**Kick-off: flat ribbed vacuum suction cup on a spring buffer stem**

A maker of moulded electrical components needs these for the pick-and-place robots on its own lines. Its parts arrive at uneven heights, and its rigid cups miss some and mark others. Its gripper plates and vacuum fittings stay as they are.

We will supply 20,000 sets a year, each a stem with one cup fitted plus six loose cups.

- **Lift:** 0.48 kg hanging from a level face at 60 kPa of vacuum, with a safety factor of 4. If the work is stuck fast, nothing may come off the stem.
- **Give:** 10 mm along the stem, self-returning, with no more than 4 N on the part. The cup must follow parts that are nudged round by up to a quarter turn.
- **Placing:** play in the slide may move the lip 0.2 mm each way at most.
- **Loose cups:** three sizes, for faces 18, 26 and 36 mm across, lifting 0.15, 0.4 and 0.9 kg on the same terms. Each size comes in a grade for oily parts and a grade for clean parts at up to 120 °C, told apart at a glance. Cups are changed at the machine, without glue.
- **Fits:** M10 x 1 mounting in 5 mm plates, with 10.2 to 10.5 mm holes at 25 mm pitch. The largest cups may use every second hole. Height must adjust by at least 9 mm. The tube fitting has a male M5 thread, 5 mm long. The air passage needs 2 mm clear.
- **Size:** at most 80 mm from lip to port face, and 40 g with the fitted cup.
- **Surroundings:** indoors, with moulding flash, dust and traces of oil.
- **Cost:** €12 a set at the works.

We have presses for plastics and rubber, sheet-metal work, machining, grinding and assembly benches. Outside suppliers cover castings, springs, plating, printed parts, extrusions and fasteners.

**Design reasoning**

**What the lift sets**

1. **Sealing circles of 13, 20 and 29 mm.** The fitted cup must pull 0.48 × 9.81 × 4 = 18.8 N. At 60 kPa that takes 314 mm², a 20 mm circle. The three loose sizes need at least 11.2, 18.3 and 27.4 mm, so I choose 13, 20 and 29 mm. If the work is stuck, the largest pulls 0.06 × π × 29²/4 = 39.6 N. The metal parts must carry that load.

**Ten millimetres of travel inside an M10 thread**

2. **Air goes up through the rod to a port on top.** A side port in the fixed body would need sliding seals, and its elbow would crowd the next stem at 25 mm pitch. With the vacuum inside the rod, no sliding joint has to seal. The port rises and turns with the rod, so the hose needs a slack loop.

3. **The spring sits inside the body.** Outside, its 16.5 mm fitted length would replace 10 mm of bare rod. The stem would grow from 70.5 to 77 mm, with its coils open to flash. Inside, the rod steps from 6.96 to 5.46 mm, and the spring surrounds the thin part.

4. **The rod runs directly in the body, in two bores.** Bushes are the alternative. A 1 mm wall round a 7 mm rod makes 9 mm, more than the thread's 8.77 mm root, and bushes add cost. The 7 mm bore leaves a 0.89 mm wall under the thread. Nuts at 3.5 N m pull about 3.5/(0.2 × 0.010) = 1,750 N through 22 mm², or 80 MPa, which drawn brass carries.

5. **The bearings stand far apart.** At rest their outer contacts are 22.2 mm apart, and the lip is 34.9 mm below the lower one. With 0.04 mm of play the lip moves 0.02 + 34.9 × 0.04/22.2 = 0.08 mm each way. With both bores at the top of H7 it moves 0.11 mm. Plain round bearings also let the cup turn with the work.

6. **The spring gives 1 N at rest and 3 N at full stroke.** It has 0.45 mm stainless wire, 6.6 mm outside diameter and 7.75 active coils, for 0.2 N/mm. It is 21.5 mm long free and 6.5 mm at full stroke; with closed, unground ends it goes solid at 10.75 × 0.45 = 4.8 mm. Wire stress is 8 × 3 × 6.15/(π × 0.45³) = 516 MPa before the curvature correction, moderate for hard-drawn wire.

7. **Both stops are plain faces.** The port head rests on the body through its gasket and carries the load. An 8 mm collar on the rod meets the body's underside after 10 mm. That contact is only 0.17 mm wide between the chamfers, so the robot must not use it as a crash stop.

**Holding the rod without marking it**

8. **A 2.5 mm key holds the rod from inside.** Jaws on a ground journal would spoil it. The key passes up through the adapter's 3.1 mm bore into a socket in the rod's lower end, so each end thread can be tightened or undone without loading the other.

9. **The port head gets thread lock.** At 0.6 N m its M4.5 x 0.5 thread pulls 0.6/(0.2 × 0.0045) = 670 N, or 93 MPa in the stud's 7.2 mm² relief. Such a short stud stretches only a few microns, so settling of the gasket can take the preload away. This joint alone keeps the rod in the body. The lower M5 joint has a wider gasket and stays dry, so the adapter can be changed. Its 0.8 N m pulls 0.8/(0.2 × 0.005) = 800 N, or 120 MPa in the 6.6 mm² relief, the rod's weakest section.

**One joint for seven cups**

10. **Cups snap over a barbed head, and a ring locks them.** Metal inserts bonded into the cups would hold well, but each set would need seven of them in place of one adapter and one ring, against the €12 aim. Here one adapter serves every cup. Its 6 mm shank stretches the 5.5 mm seat by 9% and seals there. Its 7.8 mm head leaves a 0.9 mm ledge.

11. **The ring stops the neck from spreading.** A 9 mm neck on the shank measures √(9² − 5.5² + 6²) = 9.3 mm outside. To slip back over the head it must swell to 10.6 mm, and the ring's bore is 9.6 mm. Four lugs on the neck catch in a groove in the ring. The medium and large cups have 9.5 mm necks with three inner ridges, which the shank presses outwards towards the ring.

12. **Six ribs stop the lip's collapse.** The work lands on their flat faces, 1.7 mm above the fitted cup's lip, and air passes between them to a 4 mm hole.

13. **Black nitrile for oily parts, clear silicone for hot ones.** Neither rubber would serve both: nitrile ages at 120 °C, and silicone swells in oil. Both are 50 Shore A, a firm grade that helps the barb to hold. The fitted cup is nitrile.

**Making 20,000 sets**

- Body: brass, turned. The thread and both bearings are cut in one chucking, so they share an axis.
- Rod: free-cutting 303 stainless, turned and drilled from both ends. The socket is broached and the journals are ground.
- Port head, adapter and lock ring: turned brass. The adapter starts as hexagon bar, and the port head has its flats milled. All brass is nickel plated. Aluminium would be lighter, but 40 g leaves room for brass, which runs better against stainless. For that the body's bores must be kept free of plating, which the model doesn't show yet.
- Cups: compression moulded, eight at a time, or 17,500 shots a year for 140,000 cups. Slides form the waist. The rubber stretches 45% as it leaves the pin that forms the undercut.
- Bought: two M10 x 1 panel nuts and two steel gaskets with nitrile faces. The spring is coiled to drawing. There is no wiring.

**Assembly and service**

1. Stand the rod on the key, grease both journals, and add the spring and body from above.
2. Hold the body down against the spring, degrease the top stud and fit the port gasket. Put one drop of thread lock in the head's thread and tighten it to 0.6 N m.
3. Fit the lower gasket and adapter, at 0.8 N m against the key.
4. Hold the lock ring up on the hexagon, push the cup on, and bring the ring down over the lugs.
5. Run both nuts on from above. Let the thread lock cure for 24 hours, then test stroke and leakage.
6. Pack the six loose cups.

To mount the stem, take off the top nut and pass the body up through the plate. To change a cup, lift the ring and pull the cup off.

**Check against the brief**

- Lift: 0.48 kg by area, but only with the full 20 mm circle. One moulded 0.2 mm under size gives 0.47 kg, a miss. The nominal circle must grow by the moulding tolerance, which isn't in the model yet. Leakage on real parts and the cup's hold on the barb to be tested.
- Nothing comes off: missed by the large cups. The fitted cup should hold about 37 N against 18.8 N, to be tested. A soft, undersized large cup may also hold only 37 N, against 39.6 N. This is the weakest joint. Before release the large cups need a firmer rubber in both grades, for this hold and for their 0.9 kg lift, with the hardness to be found by testing the softest and smallest cups allowed. They will follow uneven faces less readily, and their ring will be harder to move. The model does not have this rubber yet. The metal parts carry the load: 39.6 N adds 6 MPa to the 120 MPa in the rod's weakest section, and cold-drawn 303 yields at about 400 MPa.
- Give: 10 mm, and 3 N of spring force plus about 0.2 N of sliding weight, met. Quarter turn: free in the bearings. The hose's drag on both movements is to be tested.
- Marks on the parts: not shown; both rubbers are to be tried on the buyer's mouldings.
- Slide play: 0.11 mm with the largest bores and the rod at its nominal size, and 0.19 mm with the rod 0.04 mm smaller, met.
- Loose cups: 0.20 and 0.48 kg for the two smaller sizes, met by area; their hold is to be tested. The large size gives 1.01 kg by area, but the lip of a soft, undersized one may draw in and let go at about 26 N, or 0.66 kg with the safety factor. Its 0.9 kg is missed until the firmer rubber is found. Pressed onto their ribs, the lips spread to about 17, 23 and 33 mm, inside the three faces. The small one has only 0.5 mm to spare each side, and hole offset and slide play take up to 0.44 mm. Its spread must be measured, and the robot's own error asked of the buyer.
- Grades: black and clear, met. Oil and 120 °C: to be tested.
- Cup change: no glue, met. The ring may need about 45 N on a wide neck. To lift 0.9 kg, the large cups' rubber must be about 0.9/0.66 = 1.36 times as stiff, which takes their ring to about 61 N. Both are to be tested by hand.
- Pitch: the fitted lip spreads to about 23 mm when pressed, met. The medium lip is 22 mm across, like the fitted cup's, and spreads to about 23.3 mm, which leaves a 1.7 mm gap. Up to 0.25 mm of offset in each plate hole, with the slide play, takes at most 2 × (0.25 + 0.19) = 0.88 mm of it, met. A 23 mm lip would spread to about 24.3 mm, and its 0.7 mm gap could close. The large lips, at about 33 mm, fit the 50 mm of every second hole, met.
- Height adjustment: 23 − 1.4 − 11 = 10.6 mm, met.
- Plate and fitting: M10 x 1, and M5 threaded 5.5 mm deep, met.
- Air passage: 2.3 mm at its narrowest bore, in the rod, met.
- Size: 70.5 mm, met. Mass: about 30 g estimated, met; to be confirmed by weighing.
- Dust: the spring is enclosed, but its room breathes through the bearings. Wear to be tested.
- Cost: not costed, so the €12 stays open and must be worked out before release. Running the rod in the body and using one barb for all cups serve it. The fitted and medium cups lift the same but need separate moulds, which works against it.

design.py (build123d, millimetres) builds the pieces and their assembly, and ends with product, the parts list, where each made piece names the folder of its shop programs. Its other words: bodies: what moves as one, the first standing still; joins: how the copies of a body hold; joints: a tree, each at 0 in the pose drawn; stops: copies that meet at the end of a range; springs: their two ends; order: each copy with the way it comes from, and how far; show: about six seconds of the product at work; stands: false if it is held, hung or bolted down; mounted: what a wall, door or bench holds; beside: lies by the product; part_of: the larger machine; carries: the load of its use; yearly: how many are made in a year; spec: the ratings, loads, sizes and flows of such a product; aside: pushed off its place meanwhile; tools: tool points with their payload.

FILE: design.py
"""Flat ribbed vacuum cup on a spring buffer stem, with six loose cups."""
from collections import namedtuple
from math import copysign, pi, radians, tan

from build123d import *


# Shared sizes
LEAD_IN = 0.3
EDGE_BREAK = 0.2
STOP_BREAK = 0.1  # on the narrow faces that bear as stops and shoulders
RUNNING_PLAY = 0.04  # comes off the rod
TAPER_L, TAPER_ANGLE = 0.4, 60  # lead-in cone where each journal enters its bearing
TAPER_W = TAPER_L * tan(radians(TAPER_ANGLE / 2))
DRILL_POINT = 118
HEX_CHAMFER = 30  # degrees from the end face
AIR_BORE = 2  # the clear bore that the air passage needs
M5, M5_PITCH, M5_DRILL = 5, 0.8, 4.2  # ISO 261 M5 x 0.8: vacuum port and adapter
FINE, FINE_PITCH, FINE_DRILL = 4.5, 0.5, 4  # ISO 261 M4.5 x 0.5: port head on the rod
STROKE = 10

# Body and nuts
BODY_D, BODY_PITCH = 10, 1  # ISO 261 M10 x 1, for a hole of 10.2 to 10.5 in the gripper plate
BODY_L = 23
BODY_CHAMFER = 0.7
MAIN_BORE, MAIN_BORE_L = 7, 19.5  # H7
GUIDE_BORE, GUIDE_L = 5.5, 2.5  # H7
POCKET_D = 6.8  # centres the spring's top coil, which leads the stem into the top bearing's cone
POCKET_L = BODY_L - GUIDE_L
NUT_AF, NUT_H = 14, 3
NUT_CORNERS, NUT_FACE = 16, NUT_AF - EDGE_BREAK
NUT_SET = 8  # lower nut above the body's underside
PLATE = 5  # room between the nuts for the gripper plate

# Return spring: 0.2 N/mm, 1 N at rest and 3 N at full stroke
SPRING_WIRE, SPRING_OD, SPRING_COILS = 0.45, 6.6, 7.75
SPRING_FREE, SPRING_FITTED = 21.5, 16.5

# Rod of cold-drawn bar, measured from the underside of its collar
ROD_D = MAIN_BORE - RUNNING_PLAY
STEM_D = GUIDE_BORE - RUNNING_PLAY
COLLAR_D, COLLAR_H = 8, 1
ROD_SHOULDER = COLLAR_H + STROKE + POCKET_L - SPRING_FITTED
STEM_SHOULDER = COLLAR_H + STROKE + BODY_L
LOW_STUD_L, LOW_RELIEF_D, LOW_RELIEF_L = 7, 3.9, 1.3
TOP_STUD_L, TOP_RELIEF_D, TOP_RELIEF_L = 6.1, 3.8, 0.8
PILOT_D, PILOT_L = FINE - 0.05, 0.4  # plain foot of the top stud, which centres the port gasket
TOP_THREAD_Z = STEM_SHOULDER + PILOT_L + TOP_RELIEF_L
ROD_TOP = STEM_SHOULDER + TOP_STUD_L
SOCKET_AF, SOCKET_L = 2.55, 3.5  # for an ISO 2936 hexagon key 2.5, which holds the rod at both its threads
LOW_BORE, LOW_BORE_L = 2.6, 25
TOP_BORE = 2.3
CENTRE_D, CENTRE_ANGLE = 2.7, 60  # centre hole

# Gaskets: one on the adapter, one under the port head
GASKET_D, GASKET_H = 7.8, 0.5
PORT_GASKET_D = 7

# Port head
PORT_L = 12.5
PORT_AF, PORT_CORNERS = 7, 8
PORT_FACE = PORT_AF - EDGE_BREAK
SLEEVE_D, SLEEVE_L = 6.5, 5.5
PORT_TAP_L, PORT_DRILL_L = 5.5, 6.8
SLEEVE_TAP_L = 6.4
PORT_TURN = 23  # where the flats come to lie when it is tight

# Adapter, measured from the underside of its hexagon
ADAPTER_AF, ADAPTER_CORNERS, ADAPTER_H = 8, 8.8, 9
ADAPTER_FACE = ADAPTER_AF - EDGE_BREAK
ADAPTER_TAP_L, ADAPTER_DRILL_L = 7.7, 8.9
ADAPTER_BORE = 3.1  # passes the air, and the key on its way to the rod
SHANK_D, SHANK_L = 6, 5.6
HEAD_D, HEAD_TIP, HEAD_L, HEAD_LAND, HEAD_R = 7.8, 5.2, 2.2, 0.8, 0.3  # barbed head

# Lock ring
RING_D, RING_H = 14.5, 3
RING_BORE = 9.6  # passes the adapter's corners, and keeps a neck on the shank from spreading over the head
RING_RAMP = 30  # degrees from the axis: lead-ins and groove flanks, on which the neck's rim and lugs slide
RING_LEAD_L = 0.6  # gathers the neck's flared rim
RING_LEAD_W = RING_LEAD_L * tan(radians(RING_RAMP))
RING_GROOVE_W, RING_GROOVE_DEPTH = 1.2, 0.3
RING_GROOVE_FLOOR = RING_GROOVE_W - 2 * RING_GROOVE_DEPTH / tan(radians(RING_RAMP))

# Every cup has the same socket and the same neck wall, so all fit the one adapter and lock ring
SEAT_D = 5.5  # stretches 9% on the shank and seals there
UNDERCUT_D = HEAD_D + 0.2
NECK_WALL = 1.75
SHORE_A = 50  # nitrile and silicone alike: firm, to help the adapter's head hold the cups

# Necks: outside and mouth; the wide one's bore has ridges that stand in to the seat's diameter
Neck = namedtuple("Neck", "d mouth ridges")
NARROW_NECK = Neck(d=SEAT_D + 2 * NECK_WALL, mouth=6.8, ridges=0)
WIDE_NECK = Neck(d=9.5, mouth=7.4, ridges=3)

# Cups: diameters of lip, sealing circle, waist and band; heights above the lip; the rim's flare; a rib's width
CUP_EDGE_R = 0.25
Cup = namedtuple("Cup", "neck lip seal waist band skirt_z band_z shoulder_z height recess_z rib_z blend flare rib_w shoulder_r",
                 defaults=[CUP_EDGE_R])
# The cup on the stem, drawn as moulded
STEM_CUP = Cup(NARROW_NECK, lip=22, seal=20, waist=12, band=13, skirt_z=3.7, band_z=4.7, shoulder_z=10, height=14,
               recess_z=3.5, rib_z=1.7, blend=0.5, flare=0.4, rib_w=3, shoulder_r=0.6)
# Size 13
SMALL_CUP = Cup(NARROW_NECK, lip=15, seal=13, waist=10, band=10.6, skirt_z=3, band_z=3.8, shoulder_z=7.7, height=12,
                recess_z=3, rib_z=1.8, blend=0.5, flare=0.1, rib_w=1.4)
# Size 20 and a larger one
MEDIUM_CUP = Cup(WIDE_NECK, lip=22, seal=20, waist=11.6, band=12.4, skirt_z=4.4, band_z=6.4, shoulder_z=9.5, height=14,
                 recess_z=4, rib_z=1.7, blend=0.5, flare=0.25, rib_w=3)
LARGE_CUP = Cup(WIDE_NECK, lip=32, seal=29, waist=12.4, band=12.4, skirt_z=6.6, band_z=None, shoulder_z=10.5, height=14.5,
                recess_z=4.5, rib_z=2.3, blend=1.2, flare=0, rib_w=3.2)
CUP_HOLE = 4
LIP_EDGE = 0.3
MOUTH_L = 0.6
FLARE_L = 1
RIDGE_R, RIDGE_PITCH = 0.4, 1.1
RIBS = 6
RIB_GAP = 0.5  # between the air hole and the ribs' inner ends
RIB_ROOT = 0.3
LUGS, LUG_ARC = 4, 42
LUG_R, LUG_H = 0.7, 0.4

# Heights in the product, above the lip
ADAPTER_Z = STEM_CUP.height
GASKET_Z = ADAPTER_Z + ADAPTER_H
ROD_Z = GASKET_Z + GASKET_H
BODY_Z = ROD_Z + COLLAR_H + STROKE
SPRING_Z = ROD_Z + ROD_SHOULDER
PORT_GASKET_Z = BODY_Z + BODY_L
PORT_Z = PORT_GASKET_Z + GASKET_H
LOW_NUT_Z = BODY_Z + NUT_SET
TOP_NUT_Z = LOW_NUT_Z + NUT_H + PLATE
TOP_Z = PORT_Z + PORT_L

# Rating: vacuum times the sealing circle's area, with a safety factor of 4 on a level face
VACUUM_KPA, SAFETY = 60, 4
PULL_OFF = round(VACUUM_KPA / 1000 * pi * STEM_CUP.seal ** 2 / 4, 1)
WORKING_LOAD = round(PULL_OFF / SAFETY, 1)
PAYLOAD_KG = round(WORKING_LOAD / 9.81, 2)

ROW_START, ROW_STEP = (-78, 29), (26, 16)
ROW_PITCH = 70
CUP_TURNS = ((-15, -15, 45), (30, 20, 0))


def hex_chamfer(corners, face):
    """Length of the chamfer from a hexagon's end face to its corners."""
    return (corners - face) / 2 * tan(radians(HEX_CHAMFER))


def half_section(*corners):
    """Sketch in the XZ plane through corners (radius, z) or (radius, z, fillet)."""
    with BuildSketch(Plane.XZ, mode=Mode.PRIVATE) as section:
        with BuildLine():
            Polyline([corner[:2] for corner in corners], close=True)
        make_face()
        for r, z, radius in (corner for corner in corners if len(corner) == 3):
            fillet(section.vertices().sort_by_distance((r, z, 0))[0], radius)
    return section.sketch


def drill_section(d, mouth, end):
    """Half section of a drilled hole between two heights, with the drill's point beyond its end."""
    point = copysign(d / 2 / tan(radians(DRILL_POINT / 2)), end - mouth)
    return half_section((0, mouth), (d / 2, mouth), (d / 2, end), (0, end + point))


def make_body():
    with BuildPart() as body:
        with BuildSketch():
            Circle(BODY_D / 2)
        extrude(amount=BODY_L)
        chamfer(body.edges().filter_by(GeomType.CIRCLE), BODY_CHAMFER)
        # Top bearing, spring pocket and main bearing
        with Locations(Plane.XY.offset(BODY_L)):
            CounterSinkHole(GUIDE_BORE / 2, GUIDE_BORE / 2 + STOP_BREAK, counter_sink_angle=90)
        with Locations(-Plane.XY):
            Hole(POCKET_D / 2, POCKET_L)
            CounterSinkHole(MAIN_BORE / 2, MAIN_BORE / 2 + TAPER_W, MAIN_BORE_L, counter_sink_angle=TAPER_ANGLE)
        # Lead-in to the top bearing, inside the spring's flat seat
        with Locations(-Plane.XY.offset(POCKET_L)):
            CounterSinkHole(GUIDE_BORE / 2, GUIDE_BORE / 2 + TAPER_W, GUIDE_L, counter_sink_angle=TAPER_ANGLE)
    return body.part


def make_nut():
    edge = hex_chamfer(NUT_CORNERS, NUT_FACE)
    with BuildPart() as nut:
        blank = half_section((0, 0), (NUT_FACE / 2, 0), (NUT_CORNERS / 2, edge),
                             (NUT_CORNERS / 2, NUT_H - edge), (NUT_FACE / 2, NUT_H), (0, NUT_H))
        revolve(blank, Axis.Z)
        with BuildSketch():
            RegularPolygon(NUT_AF / 2, 6, major_radius=False)
        extrude(amount=NUT_H, mode=Mode.INTERSECT)
        Hole(BODY_D / 2)
        chamfer(nut.edges().filter_by(GeomType.CIRCLE).group_by(SortBy.RADIUS)[0], EDGE_BREAK)
    return nut.part


def make_rod():
    low_tip, top_tip = (M5 - LOW_RELIEF_D) / 2, (FINE - TOP_RELIEF_D) / 2
    with BuildPart() as rod:
        # Stop collar, main journal and spring stem
        shaft = half_section(
            (0, 0), (COLLAR_D / 2 - STOP_BREAK, 0), (COLLAR_D / 2, STOP_BREAK),
            (COLLAR_D / 2, COLLAR_H - STOP_BREAK), (COLLAR_D / 2 - STOP_BREAK, COLLAR_H), (ROD_D / 2, COLLAR_H),
            (ROD_D / 2, ROD_SHOULDER - TAPER_L), (ROD_D / 2 - TAPER_W, ROD_SHOULDER), (STEM_D / 2, ROD_SHOULDER),
            (STEM_D / 2, STEM_SHOULDER - TAPER_L), (STEM_D / 2 - STOP_BREAK, STEM_SHOULDER), (0, STEM_SHOULDER))
        revolve(shaft, Axis.Z)
        # M5 stud for the adapter
        low_stud = half_section(
            (0, 0), (0, -LOW_STUD_L), (LOW_RELIEF_D / 2, -LOW_STUD_L), (M5 / 2, low_tip - LOW_STUD_L),
            (M5 / 2, -LOW_RELIEF_L), (LOW_RELIEF_D / 2, -LOW_RELIEF_L), (LOW_RELIEF_D / 2, 0))
        revolve(low_stud, Axis.Z)
        # M4.5 x 0.5 stud for the port head
        top_stud = half_section(
            (0, STEM_SHOULDER), (PILOT_D / 2, STEM_SHOULDER), (PILOT_D / 2, STEM_SHOULDER + PILOT_L),
            (TOP_RELIEF_D / 2, STEM_SHOULDER + PILOT_L), (TOP_RELIEF_D / 2, TOP_THREAD_Z), (FINE / 2, TOP_THREAD_Z),
            (FINE / 2, ROD_TOP - top_tip), (TOP_RELIEF_D / 2, ROD_TOP), (0, ROD_TOP))
        revolve(top_stud, Axis.Z)
        # Air passage, drilled from both ends
        revolve(drill_section(LOW_BORE, -LOW_STUD_L, LOW_BORE_L - LOW_STUD_L), Axis.Z, mode=Mode.SUBTRACT)
        with Locations(Plane.XY.offset(ROD_TOP)):
            CounterSinkHole(TOP_BORE / 2, CENTRE_D / 2, counter_sink_angle=CENTRE_ANGLE)
        # Key socket in the passage's lower mouth
        with Locations(-Plane.XY.offset(-LOW_STUD_L)):
            CounterSinkHole(LOW_BORE / 2, LOW_BORE / 2 + LEAD_IN, SOCKET_L, counter_sink_angle=CENTRE_ANGLE)
        with BuildSketch(Plane.XY.offset(-LOW_STUD_L)):
            RegularPolygon(SOCKET_AF / 2, 6, major_radius=False)
        extrude(amount=SOCKET_L, mode=Mode.SUBTRACT)
    return rod.part


def make_spring():
    with BuildPart() as spring:
        with BuildSketch():
            Circle(SPRING_OD / 2)
            Circle(SPRING_OD / 2 - SPRING_WIRE, mode=Mode.SUBTRACT)
        extrude(amount=SPRING_FITTED)
    return spring.part


def make_port_head():
    with BuildPart() as head:
        # The sleeve rests on the body with its gasket, and stops the rod's way out
        blank = half_section(
            (0, 0), (SLEEVE_D / 2 - STOP_BREAK, 0), (SLEEVE_D / 2, STOP_BREAK), (SLEEVE_D / 2, SLEEVE_L),
            (PORT_CORNERS / 2, SLEEVE_L + (PORT_CORNERS - SLEEVE_D) / 2),
            (PORT_CORNERS / 2, PORT_L - hex_chamfer(PORT_CORNERS, PORT_FACE)), (PORT_FACE / 2, PORT_L), (0, PORT_L))
        revolve(blank, Axis.Z)
        with BuildSketch():
            RegularPolygon(PORT_AF / 2, 6, major_radius=False)
        extrude(amount=PORT_L, mode=Mode.INTERSECT)
        # M4.5 x 0.5 for the rod, drilled through
        with Locations(-Plane.XY):
            Hole(FINE_DRILL / 2)
            CounterSinkHole(FINE / 2, FINE_DRILL / 2 + LEAD_IN, SLEEVE_TAP_L, counter_sink_angle=90)
        # M5 x 0.8 vacuum port
        revolve(drill_section(M5_DRILL, PORT_L, PORT_L - PORT_DRILL_L), Axis.Z, mode=Mode.SUBTRACT)
        with Locations(Plane.XY.offset(PORT_L)):
            CounterSinkHole(M5 / 2, M5 / 2 + EDGE_BREAK, PORT_TAP_L, counter_sink_angle=90)
    return head.part


def flat_gasket(d, bore):
    with BuildPart() as gasket:
        with BuildSketch():
            Circle(d / 2)
            Circle(bore / 2, mode=Mode.SUBTRACT)
        extrude(amount=GASKET_H)
    return gasket.part


def make_gasket():
    return flat_gasket(GASKET_D, M5)


def make_port_gasket():
    return flat_gasket(PORT_GASKET_D, FINE)


def make_adapter():
    tip = -SHANK_L - HEAD_L
    with BuildPart() as adapter:
        blank = half_section(
            (0, 0), (ADAPTER_FACE / 2, 0), (ADAPTER_CORNERS / 2, (ADAPTER_CORNERS - ADAPTER_FACE) / 2),
            (ADAPTER_CORNERS / 2, ADAPTER_H - hex_chamfer(ADAPTER_CORNERS, ADAPTER_FACE)),
            (ADAPTER_FACE / 2, ADAPTER_H), (0, ADAPTER_H))
        revolve(blank, Axis.Z)
        with BuildSketch():
            RegularPolygon(ADAPTER_AF / 2, 6, major_radius=False)
        extrude(amount=ADAPTER_H, mode=Mode.INTERSECT)
        # Shank and barbed head, rounded where the rubber passes
        barb = half_section(
            (0, 0), (0, tip), (HEAD_TIP / 2, tip), (HEAD_D / 2, -SHANK_L - HEAD_LAND, HEAD_R),
            (HEAD_D / 2, -SHANK_L, HEAD_R), (SHANK_D / 2, -SHANK_L), (SHANK_D / 2, 0))
        revolve(barb, Axis.Z)
        # M5 x 0.8 for the rod, and the air passage
        revolve(drill_section(M5_DRILL, ADAPTER_H, ADAPTER_H - ADAPTER_DRILL_L), Axis.Z, mode=Mode.SUBTRACT)
        with Locations(Plane.XY.offset(ADAPTER_H)):
            CounterSinkHole(M5 / 2, M5 / 2 + EDGE_BREAK, ADAPTER_TAP_L, counter_sink_angle=90)
            Hole(ADAPTER_BORE / 2)
    return adapter.part


def make_lock_ring():
    land, floor = RING_BORE / 2, RING_BORE / 2 + RING_GROOVE_DEPTH
    with BuildPart() as ring:
        with BuildSketch():
            Circle(RING_D / 2)
        extrude(amount=RING_H)
        chamfer(ring.edges().filter_by(GeomType.CIRCLE), LEAD_IN)
        # Bore with a lead-in at each end, so that the ring goes on either way up
        with Locations(-Plane.XY, Plane.XY.offset(RING_H)):
            CounterSinkHole(land, land + RING_LEAD_W, counter_sink_angle=2 * RING_RAMP)
        # Groove for the cup's lugs
        groove = half_section(
            (land, (RING_H - RING_GROOVE_W) / 2), (floor, (RING_H - RING_GROOVE_FLOOR) / 2),
            (floor, (RING_H + RING_GROOVE_FLOOR) / 2), (land, (RING_H + RING_GROOVE_W) / 2))
        revolve(groove, Axis.Z, mode=Mode.SUBTRACT)
    return ring.part


def neck_lug(radius, z):
    """A round bead along an arc of the neck, with domed ends."""
    start = (360 / LUGS - LUG_ARC) / 2
    ends = [Plane.XZ.rotated((0, 0, angle)) for angle in (start, start + LUG_ARC)]
    with BuildPart(mode=Mode.PRIVATE) as lug:
        with BuildSketch(ends[0]):
            with Locations(Location((radius, z), 90)):
                Circle(LUG_R)
        revolve(axis=Axis.Z, revolution_arc=LUG_ARC)
        for end, angle in zip(ends, (start + 180, start + LUG_ARC)):
            with Locations(Location(end.from_local_coords((radius, z)), angle)):
                Sphere(LUG_R, arc_size3=180, align=None)
    return lug.part


def ribbed_cup(cup):
    """A flat cup with ribs, its lip on z = 0."""
    neck = cup.neck
    bore = neck.d - 2 * NECK_WALL
    undercut_z = cup.height - SHANK_L
    floor_z = undercut_z - HEAD_L
    rib_in = CUP_HOLE / 2 + RIB_GAP
    rib_out = cup.seal / 2 - (cup.seal - CUP_HOLE) / 2 * cup.rib_z / cup.recess_z + RIB_ROOT
    lug = neck_lug(neck.d / 2 + LUG_H - LUG_R, cup.shoulder_z + RING_H / 2)
    band_step = [(cup.waist / 2, cup.band_z), (cup.band / 2, cup.band_z, CUP_EDGE_R)] if cup.band_z else []
    flare = [(neck.d / 2, cup.height - FLARE_L)] if cup.flare else []
    seat_step = [(SEAT_D / 2, cup.shoulder_z - LEAD_IN), (bore / 2, cup.shoulder_z)] if bore > SEAT_D else []
    with BuildPart() as rubber:
        # Skirt, waist, band and neck
        outside = half_section(
            (0, 0), (cup.lip / 2, 0), (cup.lip / 2, LIP_EDGE), (cup.waist / 2, cup.skirt_z, cup.blend), *band_step,
            (cup.band / 2, cup.shoulder_z, cup.shoulder_r), (neck.d / 2, cup.shoulder_z, CUP_EDGE_R), *flare,
            (neck.d / 2 + cup.flare, cup.height, CUP_EDGE_R), (0, cup.height))
        revolve(outside, Axis.Z)
        recess = half_section((0, 0), (cup.seal / 2, 0), (CUP_HOLE / 2, cup.recess_z), (0, cup.recess_z))
        revolve(recess, Axis.Z, mode=Mode.SUBTRACT)
        # Ribs: the work lands on their flat faces, and the air passes between them
        with BuildSketch(Plane.XY.offset(cup.rib_z)) as ribs:
            with PolarLocations(0, RIBS):
                Polygon((rib_in, -cup.rib_w / 4), (rib_out, -cup.rib_w / 2), (rib_out, cup.rib_w / 2),
                        (rib_in, cup.rib_w / 4), align=None)
            fillet(ribs.vertices(), CUP_EDGE_R)
        extrude(amount=cup.recess_z - cup.rib_z)
        revolve(outside, Axis.Z, mode=Mode.INTERSECT)
        # Bore with its lead-in; below it the seat, the undercut for the adapter's head and the air hole
        socket = half_section(
            (0, cup.recess_z), (CUP_HOLE / 2, cup.recess_z), (CUP_HOLE / 2, floor_z), (HEAD_TIP / 2, floor_z),
            (UNDERCUT_D / 2, undercut_z - HEAD_LAND, HEAD_R), (UNDERCUT_D / 2, undercut_z, HEAD_R), (SEAT_D / 2, undercut_z),
            *seat_step, (bore / 2, cup.height - MOUTH_L), (neck.mouth / 2, cup.height), (0, cup.height))
        revolve(socket, Axis.Z, mode=Mode.SUBTRACT)
        # Ridges that grip the shank under the lock ring
        if neck.ridges:
            with BuildSketch(Plane.XZ):
                with Locations([(SEAT_D / 2 + RIDGE_R, cup.height - (i + 1) * RIDGE_PITCH) for i in range(neck.ridges)]):
                    Circle(RIDGE_R)
            revolve(axis=Axis.Z)
        # Lugs that catch in the lock ring's groove
        with PolarLocations(0, LUGS):
            add(lug)
    return rubber.part


def make_stem_cup():
    return ribbed_cup(STEM_CUP)


def make_small_cup():
    return ribbed_cup(SMALL_CUP)


def make_medium_cup():
    return ribbed_cup(MEDIUM_CUP)


def make_large_cup():
    return ribbed_cup(LARGE_CUP)


def cup_place(row, size):
    x, y = (start + size * step for start, step in zip(ROW_START, ROW_STEP))
    return Location((x, y + row * ROW_PITCH, 0), CUP_TURNS[row][size])


if __name__ == "__main__":
    nut = make_nut()
    small_cup, medium_cup, large_cup = make_small_cup(), make_medium_cup(), make_large_cup()
    assembly = Compound(children=[
        Location((0, 0, BODY_Z)) * make_body(),  # Body-1
        Location((0, 0, LOW_NUT_Z)) * nut,  # Nut-1
        Location((0, 0, TOP_NUT_Z)) * nut,  # Nut-2
        Location((0, 0, SPRING_Z)) * make_spring(),  # Spring-1
        Location((0, 0, ROD_Z)) * make_rod(),  # Rod-1
        Location((0, 0, PORT_GASKET_Z)) * make_port_gasket(),  # Port gasket-1
        Location((0, 0, PORT_Z), PORT_TURN) * make_port_head(),  # Port head-1
        Location((0, 0, GASKET_Z)) * make_gasket(),  # Gasket-1
        Location((0, 0, ADAPTER_Z)) * make_adapter(),  # Adapter-1
        Location((0, 0, STEM_CUP.shoulder_z)) * make_lock_ring(),  # Lock ring-1
        Location((0, 0, 0)) * make_stem_cup(),  # Stem cup-1
        cup_place(0, 0) * small_cup,  # Small nitrile cup-1
        cup_place(0, 1) * medium_cup,  # Medium nitrile cup-1
        cup_place(0, 2) * large_cup,  # Large nitrile cup-1
        cup_place(1, 0) * small_cup,  # Small silicone cup-1
        cup_place(1, 1) * medium_cup,  # Medium silicone cup-1
        cup_place(1, 2) * large_cup,  # Large silicone cup-1
    ])


def thread(male, d, pitch, start, end):
    return {"male": male, "d": d, "pitch": pitch, "from": [0, 0, start], "to": [0, 0, end]}


BRASS = {"material": "brass C360", "finish": "bright silver nickel plate"}
NITRILE = {"material": "rubber NBR", "shore_a": SHORE_A, "finish": "black rubber"}
SILICONE = {"material": "silicone", "shore_a": SHORE_A, "finish": "clear #c9cde8"}
# A gasket's thin nitrile faces seal, and its steel core bears the load; one ring of fitted thickness
COATED_STEEL = {"material": "stainless steel 304", "finish": "black rubber", "grams": 0.1}
LOOSE_CUPS = [f"{size} {rubber} cup-1" for rubber in ("nitrile", "silicone") for size in ("Small", "Medium", "Large")]
UP, DOWN = [0, 0, 1], [0, 0, -1]

product = {
    "name": "Flat ribbed vacuum suction cup on a spring buffer stem",
    "yearly": 20000,
    "part_of": "robot vacuum gripper",
    "stands": False,
    "mounted": ["Nut-1", "Nut-2"],  # tightened to 2.5 to 3.5 N m on the robot's gripper plate
    "beside": LOOSE_CUPS,
    "pieces": {
        "Body": {"folder": "body", **BRASS, "threads": [thread(True, BODY_D, BODY_PITCH, 0, BODY_L)]},
        "Nut": {"bought": "panel nut M10 x 1, 14 AF x 3, nickel-plated brass", **BRASS, "grams": 2.2,
                "threads": [thread(False, BODY_D, BODY_PITCH, 0, NUT_H)]},
        "Spring": {"folder": "spring", "material": "stainless steel 304", "finish": "stainless steel"},
        "Rod": {"folder": "rod", "material": "stainless steel 303", "finish": "polished stainless steel",
                "threads": [thread(True, M5, M5_PITCH, -LOW_RELIEF_L, -LOW_STUD_L),
                            thread(True, FINE, FINE_PITCH, TOP_THREAD_Z, ROD_TOP)]},
        "Port head": {"folder": "port_head", **BRASS,
                      "threads": [thread(False, FINE, FINE_PITCH, 0, SLEEVE_TAP_L),
                                  thread(False, M5, M5_PITCH, PORT_L, PORT_L - PORT_TAP_L)]},
        "Port gasket": {"bought": "gasket 7 x 4.5 x 0.5, steel with nitrile faces", **COATED_STEEL},
        "Gasket": {"bought": "M5 gasket 7.8 x 5 x 0.5, steel with nitrile faces", **COATED_STEEL},
        "Adapter": {"folder": "adapter", **BRASS,
                    "threads": [thread(False, M5, M5_PITCH, ADAPTER_H, ADAPTER_H - ADAPTER_TAP_L)]},
        "Lock ring": {"folder": "lock_ring", **BRASS},
        "Stem cup": {"folder": "stem_cup", **NITRILE},
        "Small nitrile cup": {"folder": "small_nitrile_cup", **NITRILE},
        "Medium nitrile cup": {"folder": "medium_nitrile_cup", **NITRILE},
        "Large nitrile cup": {"folder": "large_nitrile_cup", **NITRILE},
        "Small silicone cup": {"folder": "small_silicone_cup", **SILICONE},
        "Medium silicone cup": {"folder": "medium_silicone_cup", **SILICONE},
        "Large silicone cup": {"folder": "large_silicone_cup", **SILICONE},
    },
    "bodies": {
        "body": ["Body-1", "Nut-1", "Nut-2"],
        "rod": ["Rod-1", "Port gasket-1", "Port head-1", "Gasket-1", "Adapter-1", "Lock ring-1", "Stem cup-1"],
    },
    "joins": [["Stem cup-1", "Adapter-1", "snap"],
              ["Lock ring-1", "Stem cup-1", "snap"],
              # Low-strength anaerobic thread lock and sealant, a grade that cures on nickel and stainless steel
              ["Port head-1", "Rod-1", "glue"]],
    # The rod slides and turns freely. The lip also flexes until the ribs land, which is no joint here
    "joints": [{"name": "buffer", "type": "turn-slide", "on": "body", "moves": "rod", "at": [0, 0, BODY_Z], "axis": UP,
                "range": [0, STROKE]}],
    "stops": [{"joint": "buffer.slide", "at": 0, "between": ["Port gasket-1", "Body-1"]},
              {"joint": "buffer.slide", "at": STROKE, "between": ["Rod-1", "Body-1"]}],
    "springs": [{"copy": "Spring-1", "from": ["rod", [0, 0, SPRING_Z]], "to": ["body", [0, 0, SPRING_Z + SPRING_FITTED]]}],
    "tools": [{"on": "Stem cup-1", "at": [0, 0, 0], "payload_kg": PAYLOAD_KG}],
    "carries": [{"on": ["Stem cup-1"], "newtons": WORKING_LOAD}],
    "spec": {
        "size": [None, None, TOP_Z],
        "grams": 30,  # an estimate, for the stem with its cup and without the loose cups
        "mates": [["Body-1", "M10x1"], ["Port head-1", "M5"]],
        "loads": [{"on": "Stem cup-1", "newtons": PULL_OFF, "way": DOWN}],  # the work is stuck fast
        "flows": [{"of": "air", "bar": -VACUUM_KPA / 100, "in": [0, 0, STEM_CUP.recess_z + 0.5], "out": [0, 0, TOP_Z - 1],
                   "bore": AIR_BORE}],
    },
    "order": [
        {"put": ["Rod-1"]},  # held against turning by a key in its socket; both journals are greased
        {"put": ["Spring-1"], "from": UP, "travel": 28},
        {"put": ["Body-1"], "from": UP, "travel": 32},
        {"put": ["Port gasket-1"], "from": UP, "travel": 10},
        # The stud is degreased. One small drop of thread lock goes into the head's thread, so that the stud pushes it
        # away from the bearing; the thread's relief and the gasket catch what runs down. It cures for 24 h before the test
        {"put": ["Port head-1"], "from": UP, "travel": 10},  # 0.6 N m against the key
        {"put": ["Gasket-1"], "from": DOWN, "travel": 10},
        {"put": ["Adapter-1"], "from": DOWN, "travel": 10},  # 0.8 N m against the key, which passes through the adapter
        {"put": ["Lock ring-1"], "from": DOWN, "travel": 12},
        # The ring is held up on the hexagon while the neck stretches over the head
        {"put": ["Stem cup-1"], "from": DOWN, "travel": 12, "aside": {"Lock ring-1": [0, 0, 2 * RING_H]}},
        {"put": ["Nut-1"], "from": UP, "travel": 32},
        {"put": ["Nut-2"], "from": UP, "travel": 24},
        {"put": LOOSE_CUPS, "from": UP, "travel": 20},
    ],
    "show": [{"move": {"buffer.slide": STROKE}, "seconds": 1.2},
             {"move": {"buffer.slide": STROKE}, "seconds": 0.5},
             {"move": {"buffer.slide": 0}, "seconds": 0.8},
             {"move": {"buffer.turn": 180}, "seconds": 1.5},
             {"move": {"buffer.slide": STROKE / 2}, "seconds": 0.8},
             {"move": {"buffer.slide": 0, "buffer.turn": 0}, "seconds": 1.2}],
}
